**Hand-over after the visit to the tiling wholesaler**

They need a hand-held electric saw for cutting tile and stone, with its own water feed. Their customers are floor layers who now carry slabs to a bench saw. They want straight, square cuts with the saw resting on the work, mostly wet and sometimes dry.

- **Volume and price:** 30,000 a year, middle of the market.
- **Blade:** standard diamond blades of 125 mm, bore 22.23 mm, core 1.2 mm and rim up to 1.6 mm thick, marked for 80 m/s at most.
- **Depth:** at least 34 mm with a new blade, adjustable down to nothing. The setting must hold with 100 N pressing down anywhere on the grip.
- **Abuse:** people lean on the handle with 200 N. Nothing may stay bent. Allow 1.5 N·m at the blade when it binds.
- **Mass:** 4 kg at most without the cord.
- **Storage:** it must fit a case of 260 x 250 x 220 mm inside. Hose and cord lie separately.
- **Supply:** 230 V, 50 Hz, at least 1,200 W, on 10 A site sockets. The earth on site can't be relied on, so it must meet IEC 62841 without one, with a residual current breaker in the lead.
- **Guard:** at least 170 degrees of the blade covered.
- **Water:** from an 8 mm hose on a tap, up to 3 bar, adjusted at the saw. Slurry and stone dust get everywhere.
- **Blade change:** on site with spanners, without disturbing the depth setting or the water's aim.
- **Long cuts:** the finger must be able to rest while the saw runs.

The maker builds small power tools and buys in motors, bearings and switches. Assembly is by hand with screwdrivers and small presses. The shop has no balancing machine.

The designer's answer:

**What the blade and the user ask for**

An 80 m/s limit on a 125 mm blade means 12,200 rpm at most. I take 12,000 rpm: π x 0.125 x 200 = 78.5 m/s. A binding blade at 1.5 N·m pulls 24 N at its rim. That is small beside the 200 N of a person leaning on the handle, so the hinge, the depth clamp and the base are sized by the user.

**Getting 38 mm of depth from a 62.5 mm radius**

Whatever surrounds the spindle above the base uses up depth. With the blade straight on the motor's shaft, the barrel's half height of 42.5 mm and a 2 mm base leave only 18 mm. A bevel pair, with the motor lying along the cut, puts both axes at one height. The barrel must then hang out behind the base, and at 85 mm high it is far too thick to be the grip.

I put the motor across the cut, parallel to the spindle and 24 mm above it. The lowest thing over the base is now the spindle's bearing case, 21.8 mm in radius. With a gap of 0.7 mm the depth is 62.5 - 21.8 - 0.7 - 2 = 38 mm. The lower screw lugs of the motor clear the base by just under 2 mm, so the centres can't shrink much.

The blade runs beside the base, 3 mm from its edge. The handle and the core of the motor's stator stand within the base's width, which keeps the saw from tipping sideways; the barrel's end overhangs by 56 mm. The D-handle sits above the barrel, because a straight grip behind it, 120 mm long, would make the saw 99 + 52 + 120 = 271 mm long, too much for the case.

**One gear stage**

A helical pair of 18 and 40 teeth, module 0.8, turns 26,700 rpm into 12,015. The tooth force at 1.5 N·m is 1.5 / 0.0166 = 90 N. Both gears are case-hardened 16MnCr5. The hand of the helix pushes the armature forward on to its front bearing's seat with 24 N. A rubber cup behind the rear bearing takes up the float.

The spindle is C45 with hardened, ground seats. Its 6002 bearing locates it. The small 606 bearing has 0.5 mm of room behind it, so the two don't fight. A lip seal on an 18 mm collar and sealed bearings keep slurry out.

**Setting the depth**

The saw swings on a hinge 84.5 mm ahead of the spindle, and a clamping lever holds it to a slotted strap behind. The strap is curved about the hinge at 157.5 mm. A straight one would stray 8 mm from the screw's path over the 37 degrees of swing. Fully raised, the blade is nearly 12 mm above the base's underside. The slot's ends are the stops.

A push of 100 N at the rear of the grip, 180 mm from the hinge, asks for 114 N at the strap. The weight of the swinging body, about 26 N at 90 mm, adds 15 N. A wing screw turned with 1.2 N·m would give about 1.2 / (0.2 x 0.006) = 1,000 N, and one face at a friction of 0.15 would then hold 150 N. That covers 129 N, but a person leaning with 200 N asks for 229 + 15 = 244 N, and a slip drops the running blade deeper. So the M6 screw has a 45 mm lever. About 62 N at 40 mm makes 2.5 N·m, which gives 2,080 N and holds 312 N.

The lever's arm rises away from the screw and so clears the handle and the valve. At full depth the work lies only 37 mm below the screw. The lever therefore points to the handle's side when tight, and comes loose in half a turn over the top. Its arm lifts off its splines to be set again.

Hinge and clamp both sit on the metal gear housing, close to the blade. The handle is 56 mm to one side, so 200 N also rolls the saw with 11 N·m. A hinge under the handle would avoid this, but it would have to hang on the plastic motor housing. Instead, the hinge's arm is a channel of two 4 mm ribs and a web.

**Clamping and changing the blade**

Two 35 mm flanges grip the blade. Flats on the spindle drive them, and a left-hand M8 bolt, engaged 12.9 mm, clamps them; any drag that reaches it from the blade tightens it. The outer flange has a 19 mm hexagon, so a spanner holds the spindle and no lock is needed. The guard's face is open around the flanges. The blade slides 7.5 mm sideways off the nose and drops out, and the water nozzle stands 10 mm clear of it.

**Water, air and current**

A bought needle valve with a push-in port for the hose sits on a bracket under the depth clamp. Its nozzle aims a 2 mm jet at the rim. Two prongs on the bracket straddle the strap, so it can hardly turn when the clamp is loose.

The fan draws air in at the barrel's far end, away from the blade, and blows it out through nine slots facing the base. These also drain the motor. The wall toward the blade is closed.

With no earth, a plastic barrel holds the stator and the brushes. The commutator ends 8 mm from the rear bearing, with an insulating washer between them.

**How the pieces are made**

At 30,000 a year dies and moulds pay for themselves.

- The gear housing, with guard, hinge eye and clamp block in one, is die-cast A380. It needs draft, four slides, and stock in the seats for machining. A separate guard would save a slide but add a joint to align.
- The bearing holder is die cast too, with its seats turned in one holding.
- Motor housing, handle cover, fan, baffle and cord clamp are moulded in PA6-GF30, the trigger in PA6 and the insulating washer in a flame-retardant PA6-GF30. They want even walls and cored bosses.
- Base, strap and brackets are stamped from 2 mm S355 with bend radii of one thickness, and plated.
- Flanges are cold headed and broached. Spindle, gears, hinge bush and nozzle are turned. The sleeve is sawn from tube.
- Bearing cup and cord guard are moulded rubber.

Stator, armature, brushes, switch, capacitor, plug with breaker, valve, hose, bearings, seal, blade and fasteners are bought.

**Order of assembly**

The spindle is built up in its holder and screwed into the greased gear housing. The rotor, with fan, bearings and pinion, comes back balanced from an outside firm and follows. Brush holders, stator, baffle, cord and switch go into the motor housing, and the cover closes the handle. This unit slides over the rotor on to a spigot and takes three screws. Brushes, base, water feed and clamp follow, and the blade goes on last.

**Check against the brief**

- Blade: bore and thickness met, speed not shown. The spigot leaves 0.05 mm in the bore. At 26,700 rpm without load the rim runs at 78.6 m/s, only 1.7% under the limit, and a series motor's spread or a high mains voltage can use that up. The motor must be ordered slower, so that the fastest one at the highest voltage stays under 27,160 rpm.
- Depth: met, 38 mm down to nothing.
- Setting holds at 100 N: to be tested. The sum gives 312 N against 129 N with 2.5 N·m on the lever. At 200 N a part-depth setting asks for 244 N; at full depth the slot's end stops it.
- 200 N without lasting bend: to be tested. I estimate 70 to 130 MPa in the hinge's arm, which yields near 160, and 195 to 295 MPa in the base, which yields at 355.
- 1.5 N·m at the blade: met. The flanges need about 320 N of clamping, far less than an M8 bolt gives, and the gear teeth see about 90 / (0.8 x 10 x 0.3) = 38 MPa, where case-hardened roots endure over 300.
- Mass: met, 3.3 kg.
- Case: met, about 235 x 225 x 195 mm at full depth.
- Supply: met, 1,400 W and about 6 A. Insulation to IEC 62841 is to be tested.
- Guard: met. The rim's wall covers about 190 degrees and the side face 175.
- Water: the port takes the 8 mm hose and the needle sets the flow. 3 bar isn't shown: the valve's order must name it. For dry cuts the needle shuts the water off, but nothing in the model catches the dust; the buyer must be asked whether a suction port is wanted. Keeping slurry and dust out is to be tested.
- Blade change: met, with 19 and 10 mm spanners; clamp and nozzle stay untouched.
- Resting finger: the switch's lock button allows it, but whether IEC 62841 permits one on this saw has to be checked before release. If not, the button must go, and the buyer has to be told.
- Price: not costed.

Two weak spots remain. The saw rolls under the hand, by an estimated 0.4 to 0.9 degrees at a working 60 N, which tilts the cut. That misses the square cut asked for: base, hinge bracket and strap need thicker steel. How much has to be worked out, and each millimetre on the base takes one off the depth. And the rotor must be balanced in two planes at 26,700 rpm, which this shop can't do. Every rotor goes outside for it, complete with fan, bearings and pinion; the firm has still to be found and its price isn't known.

The model below still has the 2 mm steel and the 26,700 rpm motor. Release waits for both changes and for the check on the lock button.

design.py (build123d, millimetres) builds the pieces and their assembly, and ends with product, the parts list, where each made piece names the folder of its shop programs. Its other words: bodies: what moves as one, the first standing still; joins: how the copies of a body hold; joints: a tree, each at 0 in the pose drawn; after: joints that move first; holds_by: the pair that keeps a setting, or hand, or load; stops: copies that meet at the end of a range; couples: gears, screws, belts and cables; cables: drawn only; order: each copy with the way it comes from, and how far; show: about six seconds of the product at work; stands: false if it is held, hung or bolted down; comes_out: pulls right out; yearly: how many are made in a year; spec: the ratings, loads, sizes and flows of such a product. Part 1 of 2:

FILE: design.py
"""Hand-held wet tile cutter, 125 mm, 1400 W, set to its full depth of cut."""
from functools import cache
from math import acos, atan2, copysign, cos, degrees, pi, radians, sin, tan

from build123d import *


# Stations along y count from the blade's plane. Outlines are (x, z) about the piece's own axis.
BLADE_D, BLADE_BORE, CORE_T, RIM_T, RIM_W = 125, 22.23, 1.2, 1.6, 10
SPINDLE_Z, CUT_DEPTH, DRAFT = BLADE_D / 2, 38, 1

# One helical stage
MODULE, HELIX, GEAR_TEETH, PINION_TEETH, BACKLASH, CENTRES = 0.8, 15, 40, 18, 0.12, 24
GEAR_Y, GEAR_W, GEAR_BORE, HUB_D = 26, 10, 12, 20
PINION_Y, PINION_W, PINION_BORE = 25, 12, 7
GEAR_KEY, PINION_KEY = (13, 3, 5, 3.8), (7, 2, 2.6, 1.8)  # DIN 6888: diameter, width, height, depth in the shaft
GEAR_KEY_Y, PINION_KEY_Y, GEAR_KEYWAY, PINION_KEYWAY = 28, 31, (3.04, 7.4), (2.04, 4.5)  # keyways: width, top
MOTOR_Z = SPINDLE_Z + CENTRES

# Bearings (bore, outside, width) and their stations
MAIN, TAIL, FRONT, REAR = (15, 32, 9), (6, 17, 6), (9, 26, 8), (8, 22, 7)
MAIN_Y, TAIL_Y, FRONT_Y, REAR_Y = 11, 39, 39, 168
TAIL_FLOOR = TAIL_Y + TAIL[2] + 0.5  # the main bearing locates the spindle, and the tail bearing floats

# Spindle and blade clamp
NOSE_D, NOSE_FLATS, NOSE_Y, COLLAR_D, COLLAR_Y, BOLT_M, THREAD_DEPTH = 14, 12, -6, 18, 5, 8, 16
MAIN_SEAT, GEAR_SEAT, TAIL_SEAT, TAIL_SHOULDER, GROOVE_D, GROOVE_W = 15.008, 11.98, 6.006, 8.5, 11.5, 1.1
SEAT_END, STEP_Y, NECK_D, BOLT_L = MAIN_Y + MAIN[2] - 0.6, TAIL_Y - 0.7, 13.4, 16
FLANGE_D, FLANGE_T, FLANGE_HEX, FLANGE_H, RELIEF_D, SPIGOT_D, SPIGOT_END, FLAT_PLAY = 35, 4, 19, 8.5, 27, 22.18, -0.8, 0.1
FLANGE_PROFILE = [(0, 0.6), (RELIEF_D - 1, 0.6), (RELIEF_D, 0), (FLANGE_D, 0), (FLANGE_D, FLANGE_T - 0.8), (RELIEF_D, FLANGE_T), (0, FLANGE_T)]

# Bearing holder
HOLDER_Y, HOLDER_END, SEAT_Y, GASKET_T, REGISTER_D, CAVITY_END = 7, 23, 11, 0.42, 37, 38
SEAT_D, HOLDER_THREAD, CAP_Y = 64, 11, TAIL_FLOOR + 3
HOLDER_SCREWS, SEAL_D, SEAL_W, CLIP_GROOVE = [(-25, 0), (25, 0)], 24, 3, (33.7, 1.3)
HOLDER_SPIGOT, CAST_STOCK = REGISTER_D - 0.04, 0.4
SEAL_LIP, GASKET_FREE = COLLAR_D - 0.5, 0.5  # before they are squeezed

# Gear housing and guard
GUARD_R, GUARD_FACE, GUARD_BACK, GUARD_WALL, GUARD_EDGE, BACK_Y = 68, -15, 10.5, 2.5, 8, 13.5
HOLLOW_R, MOUTH_R, MOUTH_TOP, JOINT_Y = 65, 44, 39, 60
LUG_Y, LUG_W, END_BLOCK, BLOCK_END = 45, 11.5, (70.5, 3.5), 31
BLOCK_FLOOR, ARROW = 11.5, [(46.5, 26.5), (50, 27), (51.5, 21.5), (55.5, 21.5), (51, 12), (48.5, 19.5)]
TOP_SCREW, LOW_SCREWS = (0, 51), [(-31, -38.5), (31, -38.5)]  # about the motor's axis
FLAT_T, LOCK_T = 1, 1.2  # M5 flat and spring washers
CASE_SCREW_Y, LUG_THREAD, LOW_CORE, LEAD_D, LEAD_L = 79.5, 14, 7.5, 3.7, 11
SPIGOT_INSET, SPIGOT_L, GATE_LAND = 1.1, 3.5, (30, -21.8)  # the spigot that centres the motor housing; the gate's width and z
AIR_SLOT_W, AIR_SLOTS = 5, [*((x, 50, -20, 13) for x in range(-16, 17, 8)), *((x, y, -3, 17) for x in (-40.5, 40.5) for y in (26.5, 47.5))]  # x, y, z, length
HINGE, HINGE_Y, HINGE_BORE = (-84.5, -5.5), 32, 7  # about the spindle
HINGE_RIB_T, HINGE_RIBS = 4, [(-6, (-46, 4.5)), (2, (-50, 17))]  # each rib's underside: above the hinge's axis, and where it ends in the barrel
BUSH_D, BUSH_BORE = HINGE_BORE - 0.05, 5.1
HINGE_Z = SPINDLE_Z + HINGE[1]
HINGE_AT = (HINGE[0], (GUARD_BACK + HINGE_Y) / 2, HINGE_Z)

# Motor housing and handle
BARREL_R, BARREL_H, PAD_W, PAD_H, PAD_R, END_Y, WALL = 50, 85, 104, 42, 8, 181, 2.5
HANDLE_Y, HANDLE_HALF, LIP_H = 77, 16.5, 1.5
HANDLE_ROWS = [  # its outer and inner edge, from the front strut over the grip to the lower arm
    ((-39, 19), (2, 28)), ((-33.5, 35), (2.5, 37)), ((-24.5, 53), (3, 47)), ((-10, 76), (4.5, 62)), ((4.5, 93.5), (8, 71)),
    ((17, 104), (12.5, 74.5)), ((30, 108), (17, 75)), ((43, 106), (23, 73)), ((57, 98.5), (36, 65.5)), ((76, 85.5), (55, 54.5)),
    ((95, 71), (72, 44.5)), ((112, 56), (83, 38)), ((121, 43), (88.5, 32.5)), ((123.5, 29), (90, 26)), ((118.5, 15.5), (87.5, 18.5)),
    ((102, 1.5), (81, 13)), ((79, -11.5), (69, 8.5)), ((61, -20), (56, 3.5)), ((44, -19), (43, -1.5))]
GRIP_AT, GRIP_ANGLE = (25, 72), -30  # the grip's underside, at the trigger
GRIP_LINES, GRIP_FIRST, GRIP_STEP, GRIP_SLANT = 11, (55, 76.5), (4.5, -3.2), 29
HANDLE_SCREWS, HANDLE_SEAT = [(-15.5, 48), (39, 96), (79, 62), (84, 3)], 4
TRIGGER_U, TRIGGER_L, TRIGGER_W, STROKE, BUTTON, BUTTON_D, BUTTON_STROKE = -1, 25, 14, 5, (-5, 11), 11, 2
TRIGGER_TOP, PLUNGER, PLUNGER_Z, PLUNGER_L = 1.5, (8, 5), -6.5, 20
SWITCH, SWITCH_AT = (36, 14, 16), (0, 13.5)  # along the grip, into it, across
CAPACITOR, CAPACITOR_AT = (18, 9, 15), (33, 17)
CLAMP_AT, CLAMP_PITCH, CLAMP_T, CLAMP_GAP, CORD_D = (68, 17.5), 16, 3, 6, 7
CLAMP_TOOTH, CLAMP_RIBS = 1.5, (-3.4, 3.4)  # the tooth kinks the cord between two ribs
CORD_AT, CORD_Y, CORD_NECK, CORD_SEAT_T, CORD_GUARD_L, WIRE_SLOT_Z = (106, 26.5), 94, 13, 4, 50, -8
STATOR_Y, STATOR_L, STATOR_D, ROTOR_D, COMMUTATOR_D, STATOR_SCREWS = 80, 45, 72, 41, 26, [(0, -31), (0, 31)]
FAN_Y, FAN_D, FAN_BORE, BAFFLE_Y, BAFFLE_H = CAP_Y + 3, 70, 11, JOINT_Y + SPIGOT_L, 6.5
FAN_H, FAN_T, FAN_NOSE, FAN_BLADES, BAFFLE_HOLE, PLUG_AT = 10.5, 2.5, 4.3, 16, 50, (-75, 225, 0)
BRUSH_Y, BRUSH, BRUSH_SEAT, BRUSH_CAP, SOCKET_D, SOCKET_NOSE, SOCKET_PRESS = 152, (6.5, 9, 16), 28, 45, 17, 13, 0.08
SPRING_D, SPRING_WIRE, SPRING_COILS, SPRING_FREE, PLATE_D, PLATE_T = 6, 0.45, 20, 42, 10.8, 0.5  # 2.8 N on a new brush, 1.7 N after 10 mm of wear
CUP_D, CUP_H, SET_SCREWS, SET_M, SET_L = 25, 10.5, [(-38, 0), (38, 0)], 4, 16
COMMUTATOR_END, INSULATOR_D, INSULATOR_BORE, INSULATOR_DISC = BRUSH_Y + 8, 28, 10, (2.5, 4.2)  # class II: 8 mm from live copper to the rear bearing

# Base, hinge and depth clamp
BASE_T, BASE_X, BASE_Y, BASE_LIP, LIP_ANGLE, BASE_HOLE, BASE_HOLE_D = 2, (-95, 84), (4, 125), 5, 45, (63, 115), 7
RIBS, RIB_L, RIB_W, RIB_H = [(57, 70), (-65, 70)], 68, 4, 2  # embossed
BASE_TOP, BEND_R, CORNER_R, EAR_TAPER, STRAP_TIP_R, STUD_L, LEVER_L = CUT_DEPTH + BASE_T, 2, 2, 12.5, 8, 40, 45
EAR_T, EAR_W, EAR_R, EAR_HOLE, EAR_GAP = 2, 17.5, 7, 5.2, HINGE_Y - GUARD_BACK + 0.3
STRAP_R, STRAP_T, STRAP_W, STRAP_Y, STRAP_START, STRAP_END, STRAP_FOOT = 156.5, 2, 17, 20.5, -3, 46, 20
SLOT_W, CLAMP_ANGLE, LIFT, CLAMP_FACE = 7, 5.5, 37, STRAP_R - 0.04
SLOT_ENDS = (CLAMP_ANGLE + 0.18, CLAMP_ANGLE + LIFT - 0.18)
SLEEVE_D, SLEEVE_BORE, SLEEVE_L, WASHER_T = 12, 7, 22, 1.6

# Water feed
WATER_T, WATER_SLOT, WATER_SLOT_W, ARM_ROOT, ARM_BEND, ARM_W, ARM_L, EYE_D, EYE_HOLE = 2, 4, 6.4, (-31.5, -19.5), 22, 9, 7.5, 13, 6.2
FOOT_W, FOOT_END = 26, -26
PRONG_W, PRONG_L = (FOOT_W - STRAP_W - 0.4) / 2, 5.5
PORT_Z, PORT_END, NEEDLE_LIFT, NEEDLE_PITCH, NEEDLE_TURNS, HOSE_D = 10.5, 27, 1.5, 0.5, 8, 8
HOSE_PATH = [(67.5, -82.5, 53), (61, -110.5, 49.5), (54.5, -161.5, 45.5)]
NOZZLE_HEX, NOZZLE_L, NOZZLE_TIP, NOZZLE_CONE, NOZZLE_THREAD, NOZZLE_DRILL, OUTLET_L = 10, 11, 4, 3, 6.5, 8, 7
JET_D, JET_ANGLE = 2, 35
JET = Location((0, 0, 5), (0, -JET_ANGLE, 0))  # in the nozzle: it leans toward the blade's rim


def across(y):
    """The plane square to the spindle at station y; its sketches are in (x, z)."""
    return Plane.XZ.offset(-y)


def prism(shape, y0, y1, draft=DRAFT):
    """An outline drawn from y0 to y1, narrowing by its draft."""
    wire = shape.face().outer_wire()
    if not draft:
        return Solid.extrude(across(y0) * Face(wire), (0, y1 - y0, 0))
    small = wire.offset_2d(-abs(y1 - y0) * tan(radians(draft)), kind=Kind.INTERSECTION)
    return Solid.make_loft([across(y0) * wire, across(y1) * small], ruled=True)


def pin(at, d, y0, y1, draft=DRAFT):
    """A round boss or core pin of diameter d at y0, narrowing toward y1."""
    plane, length = Plane((at[0], y0, at[1]), z_dir=(0, y1 - y0, 0)), abs(y1 - y0)
    return Solid.make_cone(d / 2, d / 2 - length * tan(radians(draft)), length, plane) if draft else Solid.make_cylinder(d / 2, length, plane)


def pad(at, length, width, radius=0, angle=0):
    with BuildSketch() as shape, Locations(at):
        RectangleRounded(length, width, radius, rotation=angle) if radius else Rectangle(length, width, rotation=angle)
    return shape.sketch


def outline(points, radius=0):
    with BuildSketch() as shape:
        with BuildLine():
            Polyline(*points, close=True)
        make_face()
        if radius:
            fillet(shape.vertices(), radius)
    return shape.sketch


def turned(*profile):
    """A solid of revolution about z, from (diameter, z) corners."""
    with BuildPart() as part:
        with BuildSketch(Plane.XZ):
            add(outline([(d / 2, z) for d, z in profile]))
        revolve(axis=Axis.Z)
    return part.part


def socket(*profile):
    """A round room about y, from (diameter, y) corners."""
    return Rot(-90, 0, 0) * turned((0, profile[0][1]), *profile, (0, profile[-1][1]))


def nearest(shapes, point):
    return shapes.sort_by_distance(point)[0]


def on_grip(u, n):
    """(x, z) of a place u along the grip and n into it."""
    a = radians(GRIP_ANGLE)
    return GRIP_AT[0] + u * cos(a) - n * sin(a), GRIP_AT[1] + u * sin(a) + n * cos(a)


def from_hinge(r, angle):
    """(x, z) about the spindle of a place r from the hinge."""
    return HINGE[0] + r * cos(radians(angle)), HINGE[1] + r * sin(radians(angle))


def raised(at):
    """(x, z) about the spindle of a place given about the motor's axis."""
    return at[0], at[1] + CENTRES


def barrel_section(grow):
    """Two arcs and the pads for the brushes, shared by both housings."""
    with BuildSketch() as section:
        for side, mode in ((1, Mode.ADD), (-1, Mode.INTERSECT)):
            with Locations((0, side * (BARREL_R - BARREL_H / 2))):
                Circle(BARREL_R + grow, mode=mode)
        RectangleRounded(PAD_W + 2 * grow, PAD_H + 2 * grow, PAD_R + grow)
        fillet([v for v in section.vertices() if abs(v.Y) > PAD_H / 2 + grow - 0.01 and abs(v.X) < PAD_W / 2 - PAD_R - 0.01], 3 - grow)
    return section.sketch


def lug_section(at, width, foot):
    """An upright lug with a round top about its screw."""
    with BuildSketch() as section, Locations(at):
        Circle(width / 2)
        Rectangle(width, foot, align=(Align.CENTER, Align.MAX))
    return section.sketch


# ---- Gear housing ----

def guard_hollow():
    """The blade's room and the end block's pocket, which a slide draws out downward."""
    lean = tan(radians(0.7))
    with BuildSketch() as plan:
        with BuildLine():
            arc = CenterArc((0, 0), HOLLOW_R, 1.5, 177)
            Polyline(arc @ 1, arc @ 1 + arc % 1 * 90, arc @ 0 - arc % 0 * 90, arc @ 0)
        make_face()
    with BuildPart() as hollow:
        add(prism(plan.sketch, GUARD_FACE, BACK_Y, 0))
        split(bisect_by=Plane((0, GUARD_BACK, 0), z_dir=(0, 1, lean)), keep=Keep.BOTTOM)
        split(bisect_by=Plane((0, GUARD_FACE + GUARD_WALL, 0), z_dir=(0, 1, -lean)))
        fillet(hollow.faces().sort_by(Axis.Y)[0].edges().sort_by(Axis.Z)[1:], GUARD_EDGE - GUARD_WALL)
        with BuildSketch(Plane.XY.offset(END_BLOCK[1] + 4)), Locations((END_BLOCK[0] + 0.5, 1.5)):
            RectangleRounded(4.5, 10, 1.5)
        extrude(amount=-60, taper=-1.5)
    return hollow.part


def guard_shell():
    with BuildSketch() as plan:
        with BuildLine():
            CenterArc((0, 0), GUARD_R, 0, 180)
            Polyline((-GUARD_R, 0), (-GUARD_R, -12.5), (GUARD_R, -2.5), (GUARD_R, 0))
        make_face()
    with BuildSketch() as mouth:
        Circle(MOUTH_R)
        split(bisect_by=Plane.XZ.offset(-MOUTH_TOP))
        add(outline([(-80, -0.8), (-80, -50), (80, -50), (80, 5.4)]))
        fillet([v for v in mouth.vertices() if abs(v.X) < MOUTH_R + 1], 7)
    with BuildSketch() as badge:
        with BuildLine():
            Line((-38, 42), (38, 42))
            RadiusArc((38, 42), (16, 57), -45)
            Line((16, 57), (-16, 57))
            RadiusArc((-16, 57), (-38, 42), -45)
        make_face()
        fillet(badge.vertices().group_by(Axis.Y)[0], 3)
    with BuildPart() as guard:
        add(prism(plan.sketch, GUARD_BACK, GUARD_FACE, 1.5))
        rim = guard.edges().group_by(Axis.Y)[0]
        fillet(rim - [nearest(rim, (0, GUARD_FACE, 0))], GUARD_EDGE)
        add(prism(plan.sketch, GUARD_BACK, BACK_Y, 0))
        add(prism(mouth.sketch, GUARD_FACE, GUARD_FACE + GUARD_EDGE + 0.5, 2), mode=Mode.SUBTRACT)
        add(prism(badge.sketch, GUARD_FACE, GUARD_FACE + 0.8, 0), mode=Mode.SUBTRACT)
        add(prism(outline(ARROW), GUARD_FACE, GUARD_FACE - 0.6, 0))
    return guard.part


@cache
def gear_casting():
    """The gear housing as it leaves the die, with stock in its seats."""
    top, pinion, joint = raised(TOP_SCREW), (0, CENTRES), JOINT_Y + CAST_STOCK
    with BuildPart() as end_block:
        add(prism(pad(END_BLOCK, 13, 14.5, 4), GUARD_BACK, -9, 1.5))
        fillet(end_block.edges().group_by(Axis.Y)[0], 2.8)
        add(pin((END_BLOCK[0] + 1, END_BLOCK[1] + 1.5), 3, -9, -5, 5), mode=Mode.SUBTRACT)
    with BuildPart() as top_lug:  # a slide draws it upward
        with BuildSketch(across(joint)):
            add(outline([(side * (LUG_W / 2 + wider), top[1] + z) for side, wider, z in ((-1, 0.3, -10), (1, 0.3, -10), (1, -0.15, LUG_W / 2), (-1, -0.15, LUG_W / 2))]))
            fillet(vertices().group_by(Axis.Y)[-1], LUG_W / 2 - 0.3)
        extrude(amount=joint - LUG_Y + 1)
        split(bisect_by=Plane((0, LUG_Y, top[1]), z_dir=(0, 1, -tan(radians(1.5)))))
        fillet([e for e in top_lug.faces().sort_by(Axis.Y)[0].edges() if e.center().Z > top[1] - 9], 1.2)
    with BuildPart() as housing:
        add([guard_shell(), end_block.part, top_lug.part, Pos(0, 0, CENTRES) * prism(barrel_section(0.9), GUARD_BACK, joint)])
        add(Pos(0, 0, CENTRES) * prism(barrel_section(CAST_STOCK - SPIGOT_INSET), joint, BAFFLE_Y, 2))
        for at in LOW_SCREWS:
            add(Location((at[0], 0, at[1] + CENTRES), (0, 180 - copysign(34, at[0]), 0)) * prism(lug_section((0, 0), 12.4, 10), GUARD_BACK, joint))
        # Hinge eye; two ribs and a web make its arm a channel, which the overhung motor and handle twist
        add(pin(HINGE, 13, GUARD_BACK, HINGE_Y, 1.5))
        for rise, (x, z) in HINGE_RIBS:
            add(prism(outline([(HINGE[0], HINGE[1] + rise), (x, z), (x, z + HINGE_RIB_T), (HINGE[0], HINGE[1] + rise + HINGE_RIB_T)]), GUARD_BACK, HINGE_Y, 1.5))
        add(prism(outline([(HINGE[0], HINGE[1] - 5), (-66.5, -11), (-66, 10), (HINGE[0], HINGE[1] + 5)]), GUARD_BACK, BACK_Y))
        # Clamp block and its rib
        add(prism(outline([from_hinge(STRAP_R + r, a) for r, a in ((0.9, 2.5), (0.9, 11.2), (-9, 11.8), (-9, 2.5))], 1), GUARD_BACK, BLOCK_END, 1.5))
        add(prism(pad((59.5, 18.5), 19, 3.4), GUARD_BACK, 46))
        add(Pos(0, 0, CENTRES) * prism(barrel_section(-2.3), BAFFLE_Y, BACK_Y), mode=Mode.SUBTRACT)
        # Gear case, the gate's land, screw bosses, and corner ribs whose ends hold the baffle
        add([pin((0, 0), REGISTER_D + 6.5, GUARD_BACK, CAVITY_END + 3, 1.5), prism(pad((0, -8), 42, 11), GUARD_BACK, CAVITY_END + 3, 1.5)])
        add(prism(pad((0, GATE_LAND[1] + 4), GATE_LAND[0], 8), GUARD_BACK, BACK_Y))
        add(pin((0, 0), TAIL[1] + 6, CAVITY_END, CAP_Y, 3))
        add(pin(pinion, FRONT[1] + 6.5, GUARD_BACK, FRONT_Y + FRONT[2], 1.5))
        add([pin(at, 11, GUARD_BACK, 28, 2) for at in HOLDER_SCREWS])
        for sx, sz in ((1, 1), (-1, 1), (-1, -1), (1, -1)):
            at = raised((sx * (PAD_W / 2 - PAD_R + 3.1), sz * (PAD_H / 2 - PAD_R + 3.1)))
            add(prism(pad(at, 5.4, 4, 0, 45 * sx * sz), GUARD_BACK, BAFFLE_Y))
        add(guard_hollow(), mode=Mode.SUBTRACT)
        add([*front_cores(), *back_cores(), *block_cores(), *air_cores()], mode=Mode.SUBTRACT)
    return housing.part


def front_cores():
    """What the die's front half cores out, with stock for the cutter."""
    return [pin((0, 0), REGISTER_D - 0.6, GUARD_BACK - 1, CAVITY_END - 0.4, 1.5), pin((0, 0), TAIL[1] - 0.6, CAVITY_END - 1, TAIL_FLOOR - 0.4, 3),
            pin((0, 0), 13, TAIL_FLOOR - 1, TAIL_FLOOR + 0.8, 5), *[pin(raised(at), LOW_CORE, GUARD_BACK - 1, JOINT_Y - LUG_THREAD - 2, 1.7) for at in LOW_SCREWS],
            *[pin(at, LEAD_D, GUARD_BACK - 1, GUARD_BACK + LEAD_L - 1, 2) for at in HOLDER_SCREWS], pin(HINGE, HINGE_BORE - 0.6, GUARD_BACK, HINGE_AT[1], 2)]


def back_cores():
    """The pinion's pocket, its bearing seat, and leads for the drills."""
    joint = JOINT_Y + CAST_STOCK
    return [pin((0, CENTRES), FRONT[1] - 0.6, FRONT_Y + FRONT[2], FRONT_Y + 0.4, 3), pin((0, CENTRES), 22, FRONT_Y + 1, BACK_Y + 1, 1.8),
            *[pin(raised(at), LEAD_D, joint, joint - LEAD_L, 2) for at in (TOP_SCREW, *LOW_SCREWS)], pin(HINGE, HINGE_BORE - 0.6, HINGE_Y, HINGE_AT[1], 2),
            prism(pad((0, CENTRES + BARREL_H / 2 + 2), 6.4, 3.6, 1), joint, joint - LEAD_L, 2)]


def air_cores():
    """The air outlets, which a slide draws downward. They face the base, so they drain the motor, and the wall to the wet blade is shut."""
    with BuildPart() as cores:
        for x, y, z, length in AIR_SLOTS:
            with BuildSketch(Plane.XY.offset(z)):
                add(pad((x, y), AIR_SLOT_W + 0.4, length, 1.5))
            extrude(amount=10, taper=3)
        add(Pos(0, 0, CENTRES) * prism(barrel_section(-3.8), JOINT_Y, BACK_Y, 0), mode=Mode.SUBTRACT)
    return cores.solids()

def block_cores():
    """Pockets behind the strap and a lead for the clamp thread's drill, which a slide draws along x."""
    x, z = from_hinge(STRAP_R + 2.5, CLAMP_ANGLE)
    with BuildPart() as cores:
        with BuildSketch(Plane.YZ.offset(x)), Locations((STRAP_Y, z - 0.7)):
            Circle(LEAD_D / 2)
            add([pad((0, 9.5), 15, 6.5, 1.5), *[pad((side * 6.4, -0.5), 3, 8, 1.2) for side in (-1, 1)]])
        extrude(amount=-9.5, taper=2.5)
    return cores.solids()

def make_gear_housing():
    with BuildPart() as housing:
        add(gear_casting())
        cuts = [pin((0, 0), SEAT_D, GUARD_BACK - 2, SEAT_Y, 0), pin((0, 0), REGISTER_D, SEAT_Y, CAVITY_END, 0),
                pin((0, 0), TAIL[1], CAVITY_END, TAIL_FLOOR, 0), pin((0, CENTRES), FRONT[1], FRONT_Y, JOINT_Y, 0),
                pin(HINGE, HINGE_BORE, GUARD_BACK - 1, HINGE_Y, 0)]
        for d, more in ((5, 0), (4.2, 2)):  # M5, and its tapping drill
            cuts += [pin(at, d, SEAT_Y, SEAT_Y + HOLDER_THREAD + more, 0) for at in HOLDER_SCREWS]
            cuts += [pin(raised(at), d, BAFFLE_Y, JOINT_Y - LUG_THREAD - 3 * more, 0) for at in LOW_SCREWS]
        cuts += [pin(raised(TOP_SCREW), 5, BAFFLE_Y, LUG_Y - 1, 0)]
        add(cuts, mode=Mode.SUBTRACT)
        # The joint face and its spigot, cut with the front bearing's seat
        with BuildSketch(across(JOINT_Y)), Locations((0, CENTRES)):
            Circle(PAD_W)
            add(barrel_section(-SPIGOT_INSET), mode=Mode.SUBTRACT)
        extrude(amount=-SPIGOT_L - 1, mode=Mode.SUBTRACT)
        # The clamp face, curved about the hinge, and the lever's thread
        with BuildSketch(across(BLOCK_FLOOR)), Locations(HINGE):
            Circle(STRAP_R + 8)
            Circle(CLAMP_FACE, mode=Mode.SUBTRACT)
        extrude(amount=-BLOCK_END, mode=Mode.SUBTRACT)
        x, z = from_hinge(STRAP_R, CLAMP_ANGLE)
        with Locations(Location((x, STRAP_Y, z), (0, 90 - CLAMP_ANGLE, 0))):
            Hole(3, 13)
    return housing.part


# ---- Motor housing and handle ----

def handle_edges(inset):
    """The handle's rows, moved in by inset."""
    rows = []
    for i, row in enumerate(HANDLE_ROWS):
        before, after = HANDLE_ROWS[max(i - 1, 0)], HANDLE_ROWS[min(i + 1, len(HANDLE_ROWS) - 1)]
        ways = [((Vector(row[k]) - Vector(before[k])).normalized() if i else Vector()) + ((Vector(after[k]) - Vector(row[k])).normalized() if after != row else Vector()) for k in (0, 1)]
        rows.append([Vector(row[k]) + Vector(ways[k].Y, -ways[k].X).normalized() * inset * (1, -1)[k] for k in (0, 1)])
    return [[Vector(p.X, 0, p.Y) for p in row] for row in rows]


@cache
def handle(side, inset=0, past=0):
    """Half of the handle, on the blade's side (-1) or the far one (1); with inset, its room, which reaches past the seam."""
    foot, rise, sections = Vector(0, HANDLE_Y - side * past, 0), Vector(0, side * (HANDLE_HALF - inset + past), 0), []
    for a, b in handle_edges(inset):
        lean = (b - a).normalized() * 0.5
        poles = [a, a + lean + rise * 1.1, a + lean * 2 + rise * 1.05, b - lean * 2 + rise * 1.05, b - lean + rise * 1.1, b]
        sections.append(Wire([Edge.make_bezier(*(foot + p for p in poles)), Edge.make_line(foot + b, foot + a)]))
    return Solid.make_loft(sections)


def seam_step(inset, depth):
    """The seam's face, drawn toward the blade: the housing's lip or the cover's rebate."""
    return Solid.extrude(nearest(handle(1, inset).faces(), (70, HANDLE_Y - 1, 65)), (0, -depth, 0))


def barrel(inset=0):
    """The barrel beyond the seam; with inset, its room from the mouth on."""
    with BuildPart() as part:
        add(prism(barrel_section(0.6 - inset), JOINT_Y, END_Y - inset * 0.9) if inset else prism(barrel_section(0), HANDLE_Y, END_Y))
        fillet(part.edges().group_by(Axis.Y)[-1], 5 - inset)
    return part.part


def screw_pocket(grow=0):
    """Room for the top housing screw's head, open toward the hand hole."""
    return prism(pad((TOP_SCREW[0] + 9.5, TOP_SCREW[1] - 4.5), 31 + 2 * grow, 22 + 2 * grow, 6 + grow), HANDLE_Y + 19, CASE_SCREW_Y - grow, 1.5)


def trigger_window(side):
    return prism(pad(on_grip(TRIGGER_U, -4), TRIGGER_L + 0.9, 19, 0, GRIP_ANGLE), HANDLE_Y - side * 3, HANDLE_Y + side * (TRIGGER_W / 2 + 0.3))


def cradles(side):
    """Notched ribs that hold the switch and the capacitor."""
    with BuildPart() as ribs:
        for (long, high, wide), (u, n), places in ((SWITCH, SWITCH_AT, (-15.3, 13.3)), (CAPACITOR, CAPACITOR_AT, (-5, 5))):
            root, top = HANDLE_Y + side * HANDLE_HALF, HANDLE_Y + side * (wide / 2 - 3)
            add([prism(pad(on_grip(u + du, n), 1.7, high + 4.5, 0, GRIP_ANGLE), root, top, 0.6) for du in places])
            add(prism(pad(on_grip(u, n + high / 2 - 1.5), long + 4.5, 1.7, 0, GRIP_ANGLE), root, top, 0.6))
            add(prism(pad(on_grip(u, n), long + 0.2, high + 0.2, 0, GRIP_ANGLE), HANDLE_Y, HANDLE_Y + side * wide / 2, 0), mode=Mode.SUBTRACT)
    return ribs.part


def grip_lines(side):
    """Shallow grooves that follow the grip's crown."""
    with BuildPart() as groove:
        with BuildSketch(Plane.XY):
            with Locations((0, HANDLE_Y + side * (HANDLE_HALF - 0.7 - 70))):
                Circle(74)
                Circle(70, mode=Mode.SUBTRACT)
            add(pad((0, HANDLE_Y + side * HANDLE_HALF), 36, 12), mode=Mode.INTERSECT)
        extrude(amount=0.7, both=True)
    return [Location((GRIP_FIRST[0] + i * GRIP_STEP[0], 0, GRIP_FIRST[1] + i * GRIP_STEP[1]), (0, -GRIP_SLANT, 0)) * groove.part for i in range(GRIP_LINES)]


def clamp_screws():
    return [on_grip(CLAMP_AT[0], CLAMP_AT[1] + side * CLAMP_PITCH / 2) for side in (-1, 1)]


def screw_wells(grow=0):
    """Holes sunk from the far side: for the handle's screws, and to core the stator's bosses."""
    return [*[pin(at, 8.4 + 2 * grow, HANDLE_Y + HANDLE_HALF + 1, HANDLE_Y + HANDLE_SEAT - grow) for at in HANDLE_SCREWS],
            *[pin(at, 6.6 + 2 * grow, END_Y + 1, STATOR_Y + STATOR_L + 20 - grow) for at in STATOR_SCREWS]]


def case_screw_holes():
    return [pin(at, 5.8, JOINT_Y, CASE_SCREW_Y, 0.6) for at in (TOP_SCREW, *LOW_SCREWS)]


def brush_bores():
    """The slides' pins: through the pad and the inner wall."""
    bore = turned((0, BRUSH_SEAT - 5), (SOCKET_NOSE, BRUSH_SEAT - 5), (SOCKET_NOSE, BRUSH_SEAT), (SOCKET_D, BRUSH_SEAT), (SOCKET_D, 110), (0, 110))
    return [Location((0, BRUSH_Y, 0), (0, a, 0)) * bore for a in (90, -90)]


def set_screw_holes(d):
    return [pin(at, d, END_Y + 1, BRUSH_Y + 6, 0) for at in SET_SCREWS]


def make_motor_housing(set_hole=SET_M):
    stator_end, floor, seat = STATOR_Y + STATOR_L, END_Y - 1.5, HANDLE_Y - CLAMP_GAP / 2
    with BuildPart() as fittings:
        add([pin(at, 12.6, HANDLE_Y + HANDLE_HALF, HANDLE_Y) for at in HANDLE_SCREWS])
        add([cradles(1), screw_pocket(WALL)])
        add([pin(at, 7.6, HANDLE_Y + HANDLE_HALF, seat) for at in clamp_screws()])
        add([prism(pad(on_grip(CLAMP_AT[0] + du, CLAMP_AT[1]), 1.8, CLAMP_PITCH - 2, 0, GRIP_ANGLE), HANDLE_Y + HANDLE_HALF, seat + CLAMP_GAP, 0.6) for du in CLAMP_RIBS])
        add(pin(CORD_AT, 19, CORD_Y, CORD_Y - CORD_SEAT_T))
    with BuildPart() as room:
        add(handle(1, WALL, 2))
        add([fittings.part, prism(barrel_section(0.9), HANDLE_Y + HANDLE_HALF, HANDLE_Y)], mode=Mode.SUBTRACT)
    with BuildPart() as half:
        add(handle(1))
        add(seam_step(1.3, LIP_H))
        add(pin(CORD_AT, 18, CORD_Y - 3, CORD_Y, 3))
        add(room.part, mode=Mode.SUBTRACT)
        add([screw_pocket(), trigger_window(1), *grip_lines(1)], mode=Mode.SUBTRACT)
    with BuildPart() as housing:
        add([prism(barrel_section(0.3), HANDLE_Y, JOINT_Y), barrel()])
        add(half.part)
        add([pin(at, 7.3, HANDLE_Y - 1, seat) for at in clamp_screws()])
        for at, foot in zip([TOP_SCREW, *LOW_SCREWS], (0, 1, 1)):
            section = pad(at, LUG_W + 0.6, LUG_W + 0.6, LUG_W / 2 + 0.29) if foot else lug_section(at, LUG_W + 0.6, 10)
            add([prism(section, HANDLE_Y, JOINT_Y), prism(section, HANDLE_Y, CASE_SCREW_Y)])
        add(barrel(2.8), mode=Mode.SUBTRACT)
        add(prism(barrel_section(0.05 - SPIGOT_INSET), JOINT_Y, BAFFLE_Y + 0.3, 0.5), mode=Mode.SUBTRACT)  # the spigot's rebate
        # Ribs and bosses that seat the stator square, walls and set-screw bosses for the brush holders, the rear bearing's pocket
        with BuildPart() as inside:
            for a in (45, 135, 225, 315):
                add(Rot(0, a, 0) * prism(pad((40.5, 0), 14, 3.2), floor, BAFFLE_Y + BAFFLE_H, 0.5))
            add(socket((STATOR_D + 2, JOINT_Y), (STATOR_D + 0.04, STATOR_Y - 2), (STATOR_D + 0.04, stator_end)), mode=Mode.SUBTRACT)  # the stack's seat has no draft
            for x, z in STATOR_SCREWS:
                add([pin((x, z), 11.4, floor, stator_end), prism(pad((x, z * 1.22), 2.4, 7), floor, stator_end + 2, 0.5)])
            add([prism(pad((side * (BRUSH_SEAT - 0.8), 0), 3, 24), floor, BRUSH_Y - 11, 0.5) for side in (-1, 1)])
            add([pin((0, 0), CUP_D + 5, floor, REAR_Y - 2), *[pin(at, 9, floor, BRUSH_Y + 6.5) for at in SET_SCREWS]])
            add(barrel(1.4), mode=Mode.INTERSECT)
        add(inside.part)
        # Seats, screw holes, the leads' slot and the air inlets
        holes = [socket((CUP_D + 2, REAR_Y - 2), (CUP_D, REAR_Y), (CUP_D, REAR_Y + CUP_H)), pin(CORD_AT, CORD_NECK, CORD_Y + 1, CORD_Y - CORD_SEAT_T - 1, 0), *screw_wells(), *brush_bores()]
        holes += [*case_screw_holes(), *set_screw_holes(set_hole), prism(pad((TOP_SCREW[0], TOP_SCREW[1] - 4.5), 6.4, 7, 1), JOINT_Y, HANDLE_Y)]
        holes += [pin(at, 4.3, HANDLE_Y - 2, HANDLE_Y + HANDLE_SEAT + 1, 0) for at in HANDLE_SCREWS]
        holes += [pin(at, 2.9, seat, HANDLE_Y + 11, 0.55) for at in clamp_screws()]
        holes += [pin(at, 4.1, stator_end, stator_end + 17.5, 0.55) for at in STATOR_SCREWS]
        holes += [prism(pad((PAD_W / 2, WIRE_SLOT_Z), 9, 6), JOINT_Y, HANDLE_Y + 2)]
        holes += [prism(pad((sx * 15.5, sz * z), 13, 3, 1.4), END_Y, floor - 2, 2) for sx in (-1, 1) for sz in (-1, 1) for z in (17, 22.5, 28)]
        holes += [prism(pad((sx * x, sz * 9.5), 3, 7, 1.4), END_Y, floor - 2, 2) for sx in (-1, 1) for sz in (-1, 1) for x in (32.5, 38, 43.5)]
        add(holes, mode=Mode.SUBTRACT)
    return housing.part


def saddle():
    """What the cover leaves free for the barrel and the top lug."""
    return [prism(barrel_section(0.5), HANDLE_Y + 3, JOINT_Y), prism(lug_section(TOP_SCREW, LUG_W + 1.1, 12), HANDLE_Y + 3, JOINT_Y), prism(pad((7, TOP_SCREW[1] - 2), 14, 16.6), HANDLE_Y + 3, JOINT_Y)]


def make_handle_cover():
    face = HANDLE_Y - HANDLE_HALF
    with BuildPart() as room:
        add(handle(-1, WALL, 2))
        add([cradles(-1), *[pin(at, 8.4, face, HANDLE_Y) for at in HANDLE_SCREWS]], mode=Mode.SUBTRACT)
    with BuildPart() as cover:
        add(handle(-1))
        add(room.part, mode=Mode.SUBTRACT)
        with BuildPart(mode=Mode.SUBTRACT):
            add(seam_step(1.05, LIP_H + 0.2))
            add([pin(at, 8.3, HANDLE_Y - 3, HANDLE_Y + 1, 0) for at in HANDLE_SCREWS], mode=Mode.SUBTRACT)
        add([*saddle(), trigger_window(-1), *grip_lines(-1)], mode=Mode.SUBTRACT)
        add(pin(on_grip(*BUTTON), BUTTON_D + 0.8, face - 1, face + 6, 0), mode=Mode.SUBTRACT)
        add([pin(at, 3.3, HANDLE_Y, HANDLE_Y - 13, 0.55) for at in HANDLE_SCREWS], mode=Mode.SUBTRACT)
    return cover.part


def make_trigger():
    """A hollow key with a finger's curve; z runs into the grip, and its socket is pressed on the switch's plunger."""
    with BuildPart() as trigger:
        add(trigger_key())
        add(trigger_key(1.8), mode=Mode.SUBTRACT)
        with BuildSketch(Plane.XY.offset(-10.5)):
            RectangleRounded(PLUNGER[0] + 3.2, PLUNGER[1] + 3.2, 1.5)
        extrude(amount=9, taper=1)
        with BuildSketch(Plane.XY.offset(PLUNGER_Z)):
            Rectangle(*PLUNGER)
        extrude(amount=6, mode=Mode.SUBTRACT)
        with BuildSketch(Plane.XY.offset(TRIGGER_TOP)), Locations((-TRIGGER_L / 2 - 1, 0)):  # a lug inside the handle's wall keeps it on
            Rectangle(4, 4)
        extrude(amount=-2.8, taper=1)
        with BuildSketch(Plane.XY.offset(PLUNGER_Z)):
            Rectangle(PLUNGER[0] - 1.2, PLUNGER[1] - 1.2)
        extrude(amount=-3, mode=Mode.SUBTRACT)
    return trigger.part


def trigger_key(inset=0):
    with BuildPart() as key:
        with BuildSketch(Plane.XY.offset(TRIGGER_TOP)):
            RectangleRounded(TRIGGER_L - 2 * inset, TRIGGER_W - 2 * inset, 3.2 - inset)
        extrude(amount=-18, taper=1)
        with Locations(Location((3, 0, -51.5), (90, 0, 0))):
            Cylinder(40 + inset, 20, mode=Mode.SUBTRACT)
        fillet([e for e in key.edges() if e.bounding_box().max.Z < -5], 2.4 - inset)
    return key.part


def make_cord_clamp():
    with BuildPart() as clamp:
        with BuildSketch():
            SlotCenterToCenter(CLAMP_PITCH, 7.5)
            with GridLocations(CLAMP_PITCH, 0, 2, 1):
                Circle(1.9, mode=Mode.SUBTRACT)
        extrude(amount=CLAMP_T)
        with BuildSketch():
            Rectangle(CORD_D + 0.6, 2.4)
        extrude(amount=-CLAMP_TOOTH, taper=15)
    return clamp.part


def make_cord_guard():
    """A soft tapered sleeve; its collar and shoulder trap the handle's wall."""
    with BuildPart() as guard:
        add(turned((CORD_D, -CORD_SEAT_T - 2.5), (17, -CORD_SEAT_T - 2.5), (17, -CORD_SEAT_T), (CORD_NECK, -CORD_SEAT_T), (CORD_NECK, 0), (15.5, 0),
                   (12, CORD_GUARD_L - 4), (13, CORD_GUARD_L - 3), (13, CORD_GUARD_L), (CORD_D, CORD_GUARD_L)))
        fillet(guard.edges().group_by(Axis.Z)[-1].sort_by(SortBy.LENGTH)[-1], 1.5)
    return guard.part


# ---- Inside the motor ----

def make_fan():
    """Pressed on the shaft's knurl, between the shoulder and the front bearing. Every other blade runs in to the hub, so the disc doesn't dish at speed."""
    with BuildPart() as fan:
        add(turned((FAN_BORE, -FAN_NOSE), (14.2, -FAN_NOSE), (15, 0), (FAN_D, 0), (FAN_D, FAN_T), (16.4, FAN_T), (16, FAN_H), (FAN_BORE, FAN_H)))
        with BuildSketch(Plane.XY.offset(FAN_T)):
            for length, start in ((27.5, 0), (16, 360 / FAN_BLADES)):
                with PolarLocations(FAN_D / 2 - 0.5 - length / 2, FAN_BLADES // 2, start):
                    Rectangle(length, 1.6)
        extrude(amount=FAN_H - FAN_T, taper=1)
    return fan.part


def make_insulating_washer():
    """Shields the rear bearing from the commutator and its dust; its hub lies between the two."""
    (front, back), length = INSULATOR_DISC, REAR_Y - COMMUTATOR_END
    return turned((INSULATOR_BORE, 0), (13.4, 0), (13.6, front), (INSULATOR_D, front), (INSULATOR_D, back), (12.8, back), (12.4, length), (INSULATOR_BORE, length))


def make_baffle():
    with BuildPart() as baffle:
        add(prism(barrel_section(-2.5), 0, BAFFLE_H))
        add(prism(barrel_section(-4.2), BAFFLE_H, 1.6), mode=Mode.SUBTRACT)
        add(pin((0, 0), BAFFLE_HOLE + 3.2, 0, 4))
        add(pin((0, 0), BAFFLE_HOLE, 4, 0), mode=Mode.SUBTRACT)
        add(prism(pad((0, 2 - BARREL_H / 2), 6, 7, 1), BAFFLE_H, 0), mode=Mode.SUBTRACT)  # drains the barrel
    return baffle.part


def make_bearing_cup():
    """Rubber seat, pulled over the armature's rear bearing. Its tapered end leads it into the pocket, and is squeezed to take up the end float."""
    bore, outside, end = REAR[1] - 0.2, CUP_D + 0.2, CUP_H + 0.8
    return turned((bore, 0), (bore - 1, 0), (bore, -1.5), (outside, -1.5), (outside, REAR[2] + 1), (22, end), (20, end), (18, REAR[2]), (bore, REAR[2]))


def woodruff(key, shaft, station):
    """A Woodruff key, or its seat, on the +x side of a shaft along z."""
    d, width, height, depth = key
    with BuildPart() as part:
        with BuildSketch(Plane.XZ), Locations((shaft / 2 - depth + d / 2, station)):
            Circle(d / 2)
        extrude(amount=width / 2, both=True)
        split(bisect_by=Plane.YZ.offset(shaft / 2 - depth + height), keep=Keep.BOTTOM)
    return part.part


def make_armature():
    """Bought wound, with its commutator and a shaft that is sleeved from fan to rear bearing."""
    stack, end, shoulder, rear = STATOR_Y + STATOR_L, PINION_Y + PINION_W, FRONT_Y + FRONT[2], REAR_Y + REAR[2]
    pinion, front_seat, fan, sleeve, rear_seat = PINION_BORE - 0.01, FRONT[0] + 0.006, FAN_BORE + 0.04, INSULATOR_BORE + 0.08, REAR[0] + 0.006
    with BuildPart() as armature:
        add(turned((0, PINION_Y - 1.8), (pinion, PINION_Y - 1.8), (pinion, PINION_Y - 0.9), (6.7, PINION_Y - 0.9), (6.7, PINION_Y), (pinion, PINION_Y), (pinion, end),
                   (front_seat - 0.4, end), (front_seat, end + 0.6), (front_seat, shoulder), (fan, shoulder), (fan, FAN_Y + FAN_H), (14, FAN_Y + FAN_H), (14, STATOR_Y - 14),
                   (30, STATOR_Y - 13), (38, STATOR_Y - 7), (38, STATOR_Y), (ROTOR_D, STATOR_Y), (ROTOR_D, stack), (38, stack), (38, stack + 7),
                   (COMMUTATOR_D + 2, BRUSH_Y - 9), (COMMUTATOR_D, BRUSH_Y - 9), (COMMUTATOR_D, COMMUTATOR_END), (sleeve, COMMUTATOR_END), (sleeve, REAR_Y),
                   (rear_seat, REAR_Y), (rear_seat, rear - 0.6), (rear_seat - 0.4, rear), (0, rear)))
        with BuildSketch(Plane.XY.offset(FAN_Y + 1)), PolarLocations(FAN_BORE / 2, 16):  # straight knurl under the fan
            Rectangle(0.25, 0.25, rotation=45)
        extrude(amount=FAN_H - 2)
        add(woodruff(PINION_KEY, PINION_BORE, PINION_KEY_Y), mode=Mode.SUBTRACT)
        with Locations((0, ROTOR_D / 2, STATOR_Y + 6), (0, ROTOR_D / 2, stack - 6)):  # balancing cuts, made with the fan on
            Box(3, 1.6, 8, mode=Mode.SUBTRACT)
    return armature.part


def make_stator():
    """Bought wound: a two-pole stack with its coils' ends, where its four leads start."""
    with BuildPart() as stator:
        with BuildSketch():
            Circle(STATOR_D / 2)
            Circle(ROTOR_D / 2 + 0.5, mode=Mode.SUBTRACT)
            RectangleRounded(18, 52, 4, mode=Mode.SUBTRACT)
            with Locations(*STATOR_SCREWS):
                Circle(2.6, mode=Mode.SUBTRACT)
        extrude(amount=STATOR_L)
        with BuildSketch(Plane.XY.offset(-9)):
            Circle(31)
            Circle(22.5, mode=Mode.SUBTRACT)
            Rectangle(24, 70, mode=Mode.SUBTRACT)
        extrude(amount=STATOR_L + 18)
    return stator.part


def make_brush_holder():
    with BuildPart() as holder:
        add(turned((0, COMMUTATOR_D / 2 + 2), (SOCKET_NOSE, COMMUTATOR_D / 2 + 2), (SOCKET_NOSE, BRUSH_SEAT), (SOCKET_D + SOCKET_PRESS, BRUSH_SEAT), (SOCKET_D + SOCKET_PRESS, PAD_W / 2), (12, PAD_W / 2), (12, BRUSH_CAP), (0, BRUSH_CAP)))
        Box(BRUSH[0] + 0.15, BRUSH[1] + 0.15, PAD_W, mode=Mode.SUBTRACT)
    return holder.part


def make_brush():
    with BuildPart() as brush:
        Box(BRUSH[0], BRUSH[1], COMMUTATOR_D / 2 + BRUSH[2], align=(Align.CENTER, Align.CENTER, Align.MIN))
        Cylinder(COMMUTATOR_D / 2, 20, rotation=(90, 0, 0), mode=Mode.SUBTRACT)
    return brush.part

def make_brush_spring():
    return ring(SPRING_D - 2 * SPRING_WIRE, SPRING_D, BRUSH_CAP - COMMUTATOR_D / 2 - BRUSH[2])

def make_brush_plate():
    """Ends the brush's braid; the cap clamps it on the holder's brass tube."""
    return turned((0, BRUSH_CAP), (PLATE_D, BRUSH_CAP), (PLATE_D, BRUSH_CAP + PLATE_T), (0, BRUSH_CAP + PLATE_T))


def make_brush_cap():
    with BuildPart() as cap:
        add(turned((0, BRUSH_CAP + PLATE_T), (12, BRUSH_CAP + PLATE_T), (12, PAD_W / 2), (0, PAD_W / 2)))
        with Locations((0, 0, PAD_W / 2)):
            Box(9, 1.6, 4, mode=Mode.SUBTRACT)
    return cap.part


# ---- Drive; z runs from the blade's plane toward the motor ----

def helical(teeth, hand, start, width):
    """Involute teeth; at mid width one tooth stands on +x."""
    pitch = MODULE * teeth / 2 / cos(radians(HELIX))
    pressure = atan2(tan(radians(20)), cos(radians(HELIX)))
    base, root, tip = pitch * cos(pressure), pitch - 1.25 * MODULE, pitch + MODULE
    half = lambda r: degrees(pi / 2 / teeth - BACKLASH / 4 / pitch + tan(pressure) - pressure - tan(a := acos(min(base / r, 1))) + a)
    radii = [max(base, root) + (tip - max(base, root)) * (k / 4) ** 1.5 for k in range(5)]
    twist = hand * degrees(width * tan(radians(HELIX)) / pitch)
    at = lambda r, a: Vector(r, 0, start).rotate(Axis.Z, a - twist / 2)
    edges = []
    for a in (360 / teeth * i for i in range(teeth)):
        up, down = [at(r, a - half(r)) for r in radii], [at(r, a + half(r)) for r in reversed(radii)]
        floor = [at(root, a + half(root)), at(root, a + 360 / teeth - half(root))]
        path = [down[-1], *floor, at(radii[0], a + 360 / teeth - half(root))] if root < base else floor
        edges += [Edge.make_spline(up), Edge.make_line(up[-1], down[0]), Edge.make_spline(down), *(Edge.make_line(p, q) for p, q in zip(path, path[1:]))]
    return Solid.extrude_linear_with_rotation(Face(Wire(edges)), (0, 0, start), (0, 0, width), twist)


def keyed_bore(bore, width, top):
    with BuildPart() as hole:
        with BuildSketch():
            Circle(bore / 2)
            Rectangle(top, width, align=(Align.MIN, Align.CENTER))
        extrude(amount=JOINT_Y)
    return hole.part


def make_gear():
    with BuildPart() as gear:
        add(helical(GEAR_TEETH, -1, GEAR_Y, GEAR_W))
        add(turned((0, MAIN_Y + MAIN[2]), (HUB_D, MAIN_Y + MAIN[2]), (HUB_D, GEAR_Y), (0, GEAR_Y)))
        add(keyed_bore(GEAR_BORE, *GEAR_KEYWAY), mode=Mode.SUBTRACT)
    return gear.part


def make_pinion():
    with BuildPart() as pinion:
        add(helical(PINION_TEETH, 1, PINION_Y, PINION_W))
        add(keyed_bore(PINION_BORE, *PINION_KEYWAY), mode=Mode.SUBTRACT)
    return pinion.part


def flats_section(play=0):
    with BuildSketch() as section:
        Circle((NOSE_D + play) / 2)
        Rectangle(NOSE_FLATS + play, 2 * NOSE_D, mode=Mode.INTERSECT)
    return section.sketch


def make_spindle():
    seat, clip, end = SEAT_END, GEAR_Y + GEAR_W, TAIL_Y + TAIL[2]
    with BuildPart() as spindle:
        add(turned((0, COLLAR_Y), (COLLAR_D, COLLAR_Y), (COLLAR_D, MAIN_Y - 1), (COLLAR_D - 1, MAIN_Y), (MAIN_SEAT, MAIN_Y), (MAIN_SEAT, seat - 0.6), (MAIN_SEAT - 0.6, seat),
                   (GEAR_SEAT, seat), (GEAR_SEAT, clip), (GROOVE_D, clip), (GROOVE_D, clip + GROOVE_W),
                   (GEAR_SEAT, clip + GROOVE_W), (GEAR_SEAT, STEP_Y), (TAIL_SHOULDER, STEP_Y), (TAIL_SHOULDER, TAIL_Y), (TAIL_SEAT, TAIL_Y), (TAIL_SEAT, end), (0, end)))
        with BuildSketch(Plane.XY.offset(NOSE_Y)):
            add(flats_section())
        extrude(amount=COLLAR_Y - NOSE_Y)
        chamfer(spindle.edges().group_by(Axis.Z)[-1], 0.4)
        add(Pos(0, 0, COLLAR_Y - GROOVE_W) * ring(NECK_D, COLLAR_D, GROOVE_W), mode=Mode.SUBTRACT)
        add(woodruff(GEAR_KEY, GEAR_BORE, GEAR_KEY_Y), mode=Mode.SUBTRACT)
        with Locations(Plane.XY.offset(NOSE_Y).rotated((180, 0, 0))):
            Hole(BOLT_M / 2, THREAD_DEPTH)  # M8 left-hand
            Hole(3.4, THREAD_DEPTH + 3)
    return spindle.part


def make_inner_flange():
    """Its spigot fits the standard 22.23 bore of diamond blades."""
    face = CORE_T / 2
    with BuildPart() as flange:
        add(turned((0, SPIGOT_END), (SPIGOT_D, SPIGOT_END), (SPIGOT_D, face), (FLANGE_D, face), (FLANGE_D, COLLAR_Y - 1), (FLANGE_D - 2, COLLAR_Y), (0, COLLAR_Y)))
        with BuildSketch():
            add(flats_section(FLAT_PLAY))
        extrude(amount=COLLAR_Y, both=True, mode=Mode.SUBTRACT)
    return flange.part


def make_outer_flange():
    """z runs outward from the blade; the hollow face makes the rim grip."""
    with BuildPart() as flange:
        add(turned(*FLANGE_PROFILE))
        with BuildSketch(Plane.XY.offset(FLANGE_T)):
            RegularPolygon(FLANGE_HEX / 2, 6, major_radius=False)
        extrude(amount=FLANGE_H - FLANGE_T)
        with BuildSketch():
            add(flats_section(FLAT_PLAY))
        extrude(amount=FLANGE_H, mode=Mode.SUBTRACT)
    return flange.part


def holder_plan():
    with BuildSketch() as plan:
        Circle(REGISTER_D / 2 + 3.3)
        with Locations(*HOLDER_SCREWS):
            Circle(6)
        make_hull()
    return plan.sketch


def holder_casting():
    face = SEAT_Y - GASKET_T + CAST_STOCK
    with BuildPart() as casting:
        with BuildSketch(Plane.XY.offset(face)):
            add(holder_plan())
        extrude(amount=HOLDER_Y - face, taper=2)
        add(turned((0, face), (REGISTER_D + 1.2, face), (REGISTER_D + 0.5, HOLDER_END + CAST_STOCK), (0, HOLDER_END + CAST_STOCK)))
        add(turned((0, HOLDER_Y), (SEAL_D - 1.2, HOLDER_Y), (SEAL_D - 0.6, MAIN_Y + CAST_STOCK),
                   (MAIN[1] - 1.6, MAIN_Y + CAST_STOCK), (MAIN[1] - 0.6, HOLDER_END + CAST_STOCK), (0, HOLDER_END + CAST_STOCK)), mode=Mode.SUBTRACT)
        for x, y in HOLDER_SCREWS:
            with Locations((x, y, HOLDER_Y)):
                Cone(2.75, 2.95, face - HOLDER_Y, align=(Align.CENTER, Align.CENTER, Align.MIN), mode=Mode.SUBTRACT)
    return casting.part


def make_bearing_holder():
    face, clip, spigot = SEAT_Y - GASKET_T, MAIN_Y + MAIN[2], HOLDER_SPIGOT
    with BuildPart() as holder:
        add(holder_casting())
        add(turned((80, face), (spigot, face), (spigot, HOLDER_END - 0.5), (spigot - 1, HOLDER_END), (MAIN[1] + 0.6, HOLDER_END), (MAIN[1], HOLDER_END - 0.6),
                   (MAIN[1], clip + CLIP_GROOVE[1]), (CLIP_GROOVE[0], clip + CLIP_GROOVE[1]), (CLIP_GROOVE[0], clip), (MAIN[1], clip),
                   (MAIN[1], MAIN_Y), (SEAL_D, MAIN_Y), (SEAL_D, HOLDER_Y), (0, HOLDER_Y), (0, HOLDER_END + 1), (80, HOLDER_END + 1)), mode=Mode.SUBTRACT)
    return holder.part


def make_gasket():
    with BuildPart() as gasket:
        with BuildSketch():
            add(holder_plan())
            Circle(REGISTER_D / 2 + 0.1, mode=Mode.SUBTRACT)
            with Locations(*HOLDER_SCREWS):
                Circle(2.7, mode=Mode.SUBTRACT)
        extrude(amount=GASKET_FREE)
    return gasket.part


def ring(bore, outside, thickness):
    return turned((bore, 0), (outside, 0), (outside, thickness), (bore, thickness))


def make_shaft_seal():
    """Bought; its lip runs on the spindle's hardened, ground collar, behind the inner flange, which flings the slurry off."""
    outside = SEAL_D + 0.2
    return turned((COLLAR_D + 1, 0), (outside, 0), (outside, SEAL_W), (SEAL_D - 2, SEAL_W), (SEAL_D - 2, 1), (COLLAR_D + 2.5, 1), (COLLAR_D + 1.5, 2.6), (SEAL_LIP, 2))


# ---- Base, hinge, depth clamp and water feed ----

def folded(points, thickness, width, radius=BEND_R):
    """Sheet along a centre line in (x, z), bent at each corner, and width wide about y = 0."""
    with BuildPart() as sheet:
        with BuildSketch(Plane.XZ):
            with BuildLine():
                FilletPolyline(*points, radius=radius + thickness / 2)
            trace(line_width=thickness)
        extrude(amount=width / 2, both=True)
    return sheet.part


def make_base():
    run, rise, middle = BASE_LIP * cos(radians(LIP_ANGLE)), BASE_LIP * sin(radians(LIP_ANGLE)), BASE_T / 2
    with BuildPart() as base:
        with Locations((0, sum(BASE_Y) / 2, 0)):
            add(folded([(BASE_X[0] - run, middle + rise), (BASE_X[0], middle), (BASE_X[1], middle), (BASE_X[1] + run, middle + rise)], BASE_T, BASE_Y[1] - BASE_Y[0]))
        fillet([e for e in base.edges() if abs(e.length - BASE_T) < 0.01 and e.center().Z > rise], CORNER_R)
        with Locations((*BASE_HOLE, BASE_T)):
            Hole(BASE_HOLE_D / 2)
        for z, mode in ((BASE_T, Mode.ADD), (0, Mode.SUBTRACT)):
            with BuildSketch(Plane.XY.offset(z)), Locations(*RIBS):
                RectangleRounded(RIB_W + 2 * RIB_H, RIB_L + 2 * RIB_H, RIB_H + 1.5)
            extrude(amount=RIB_H, taper=45, mode=mode)
    return base.part
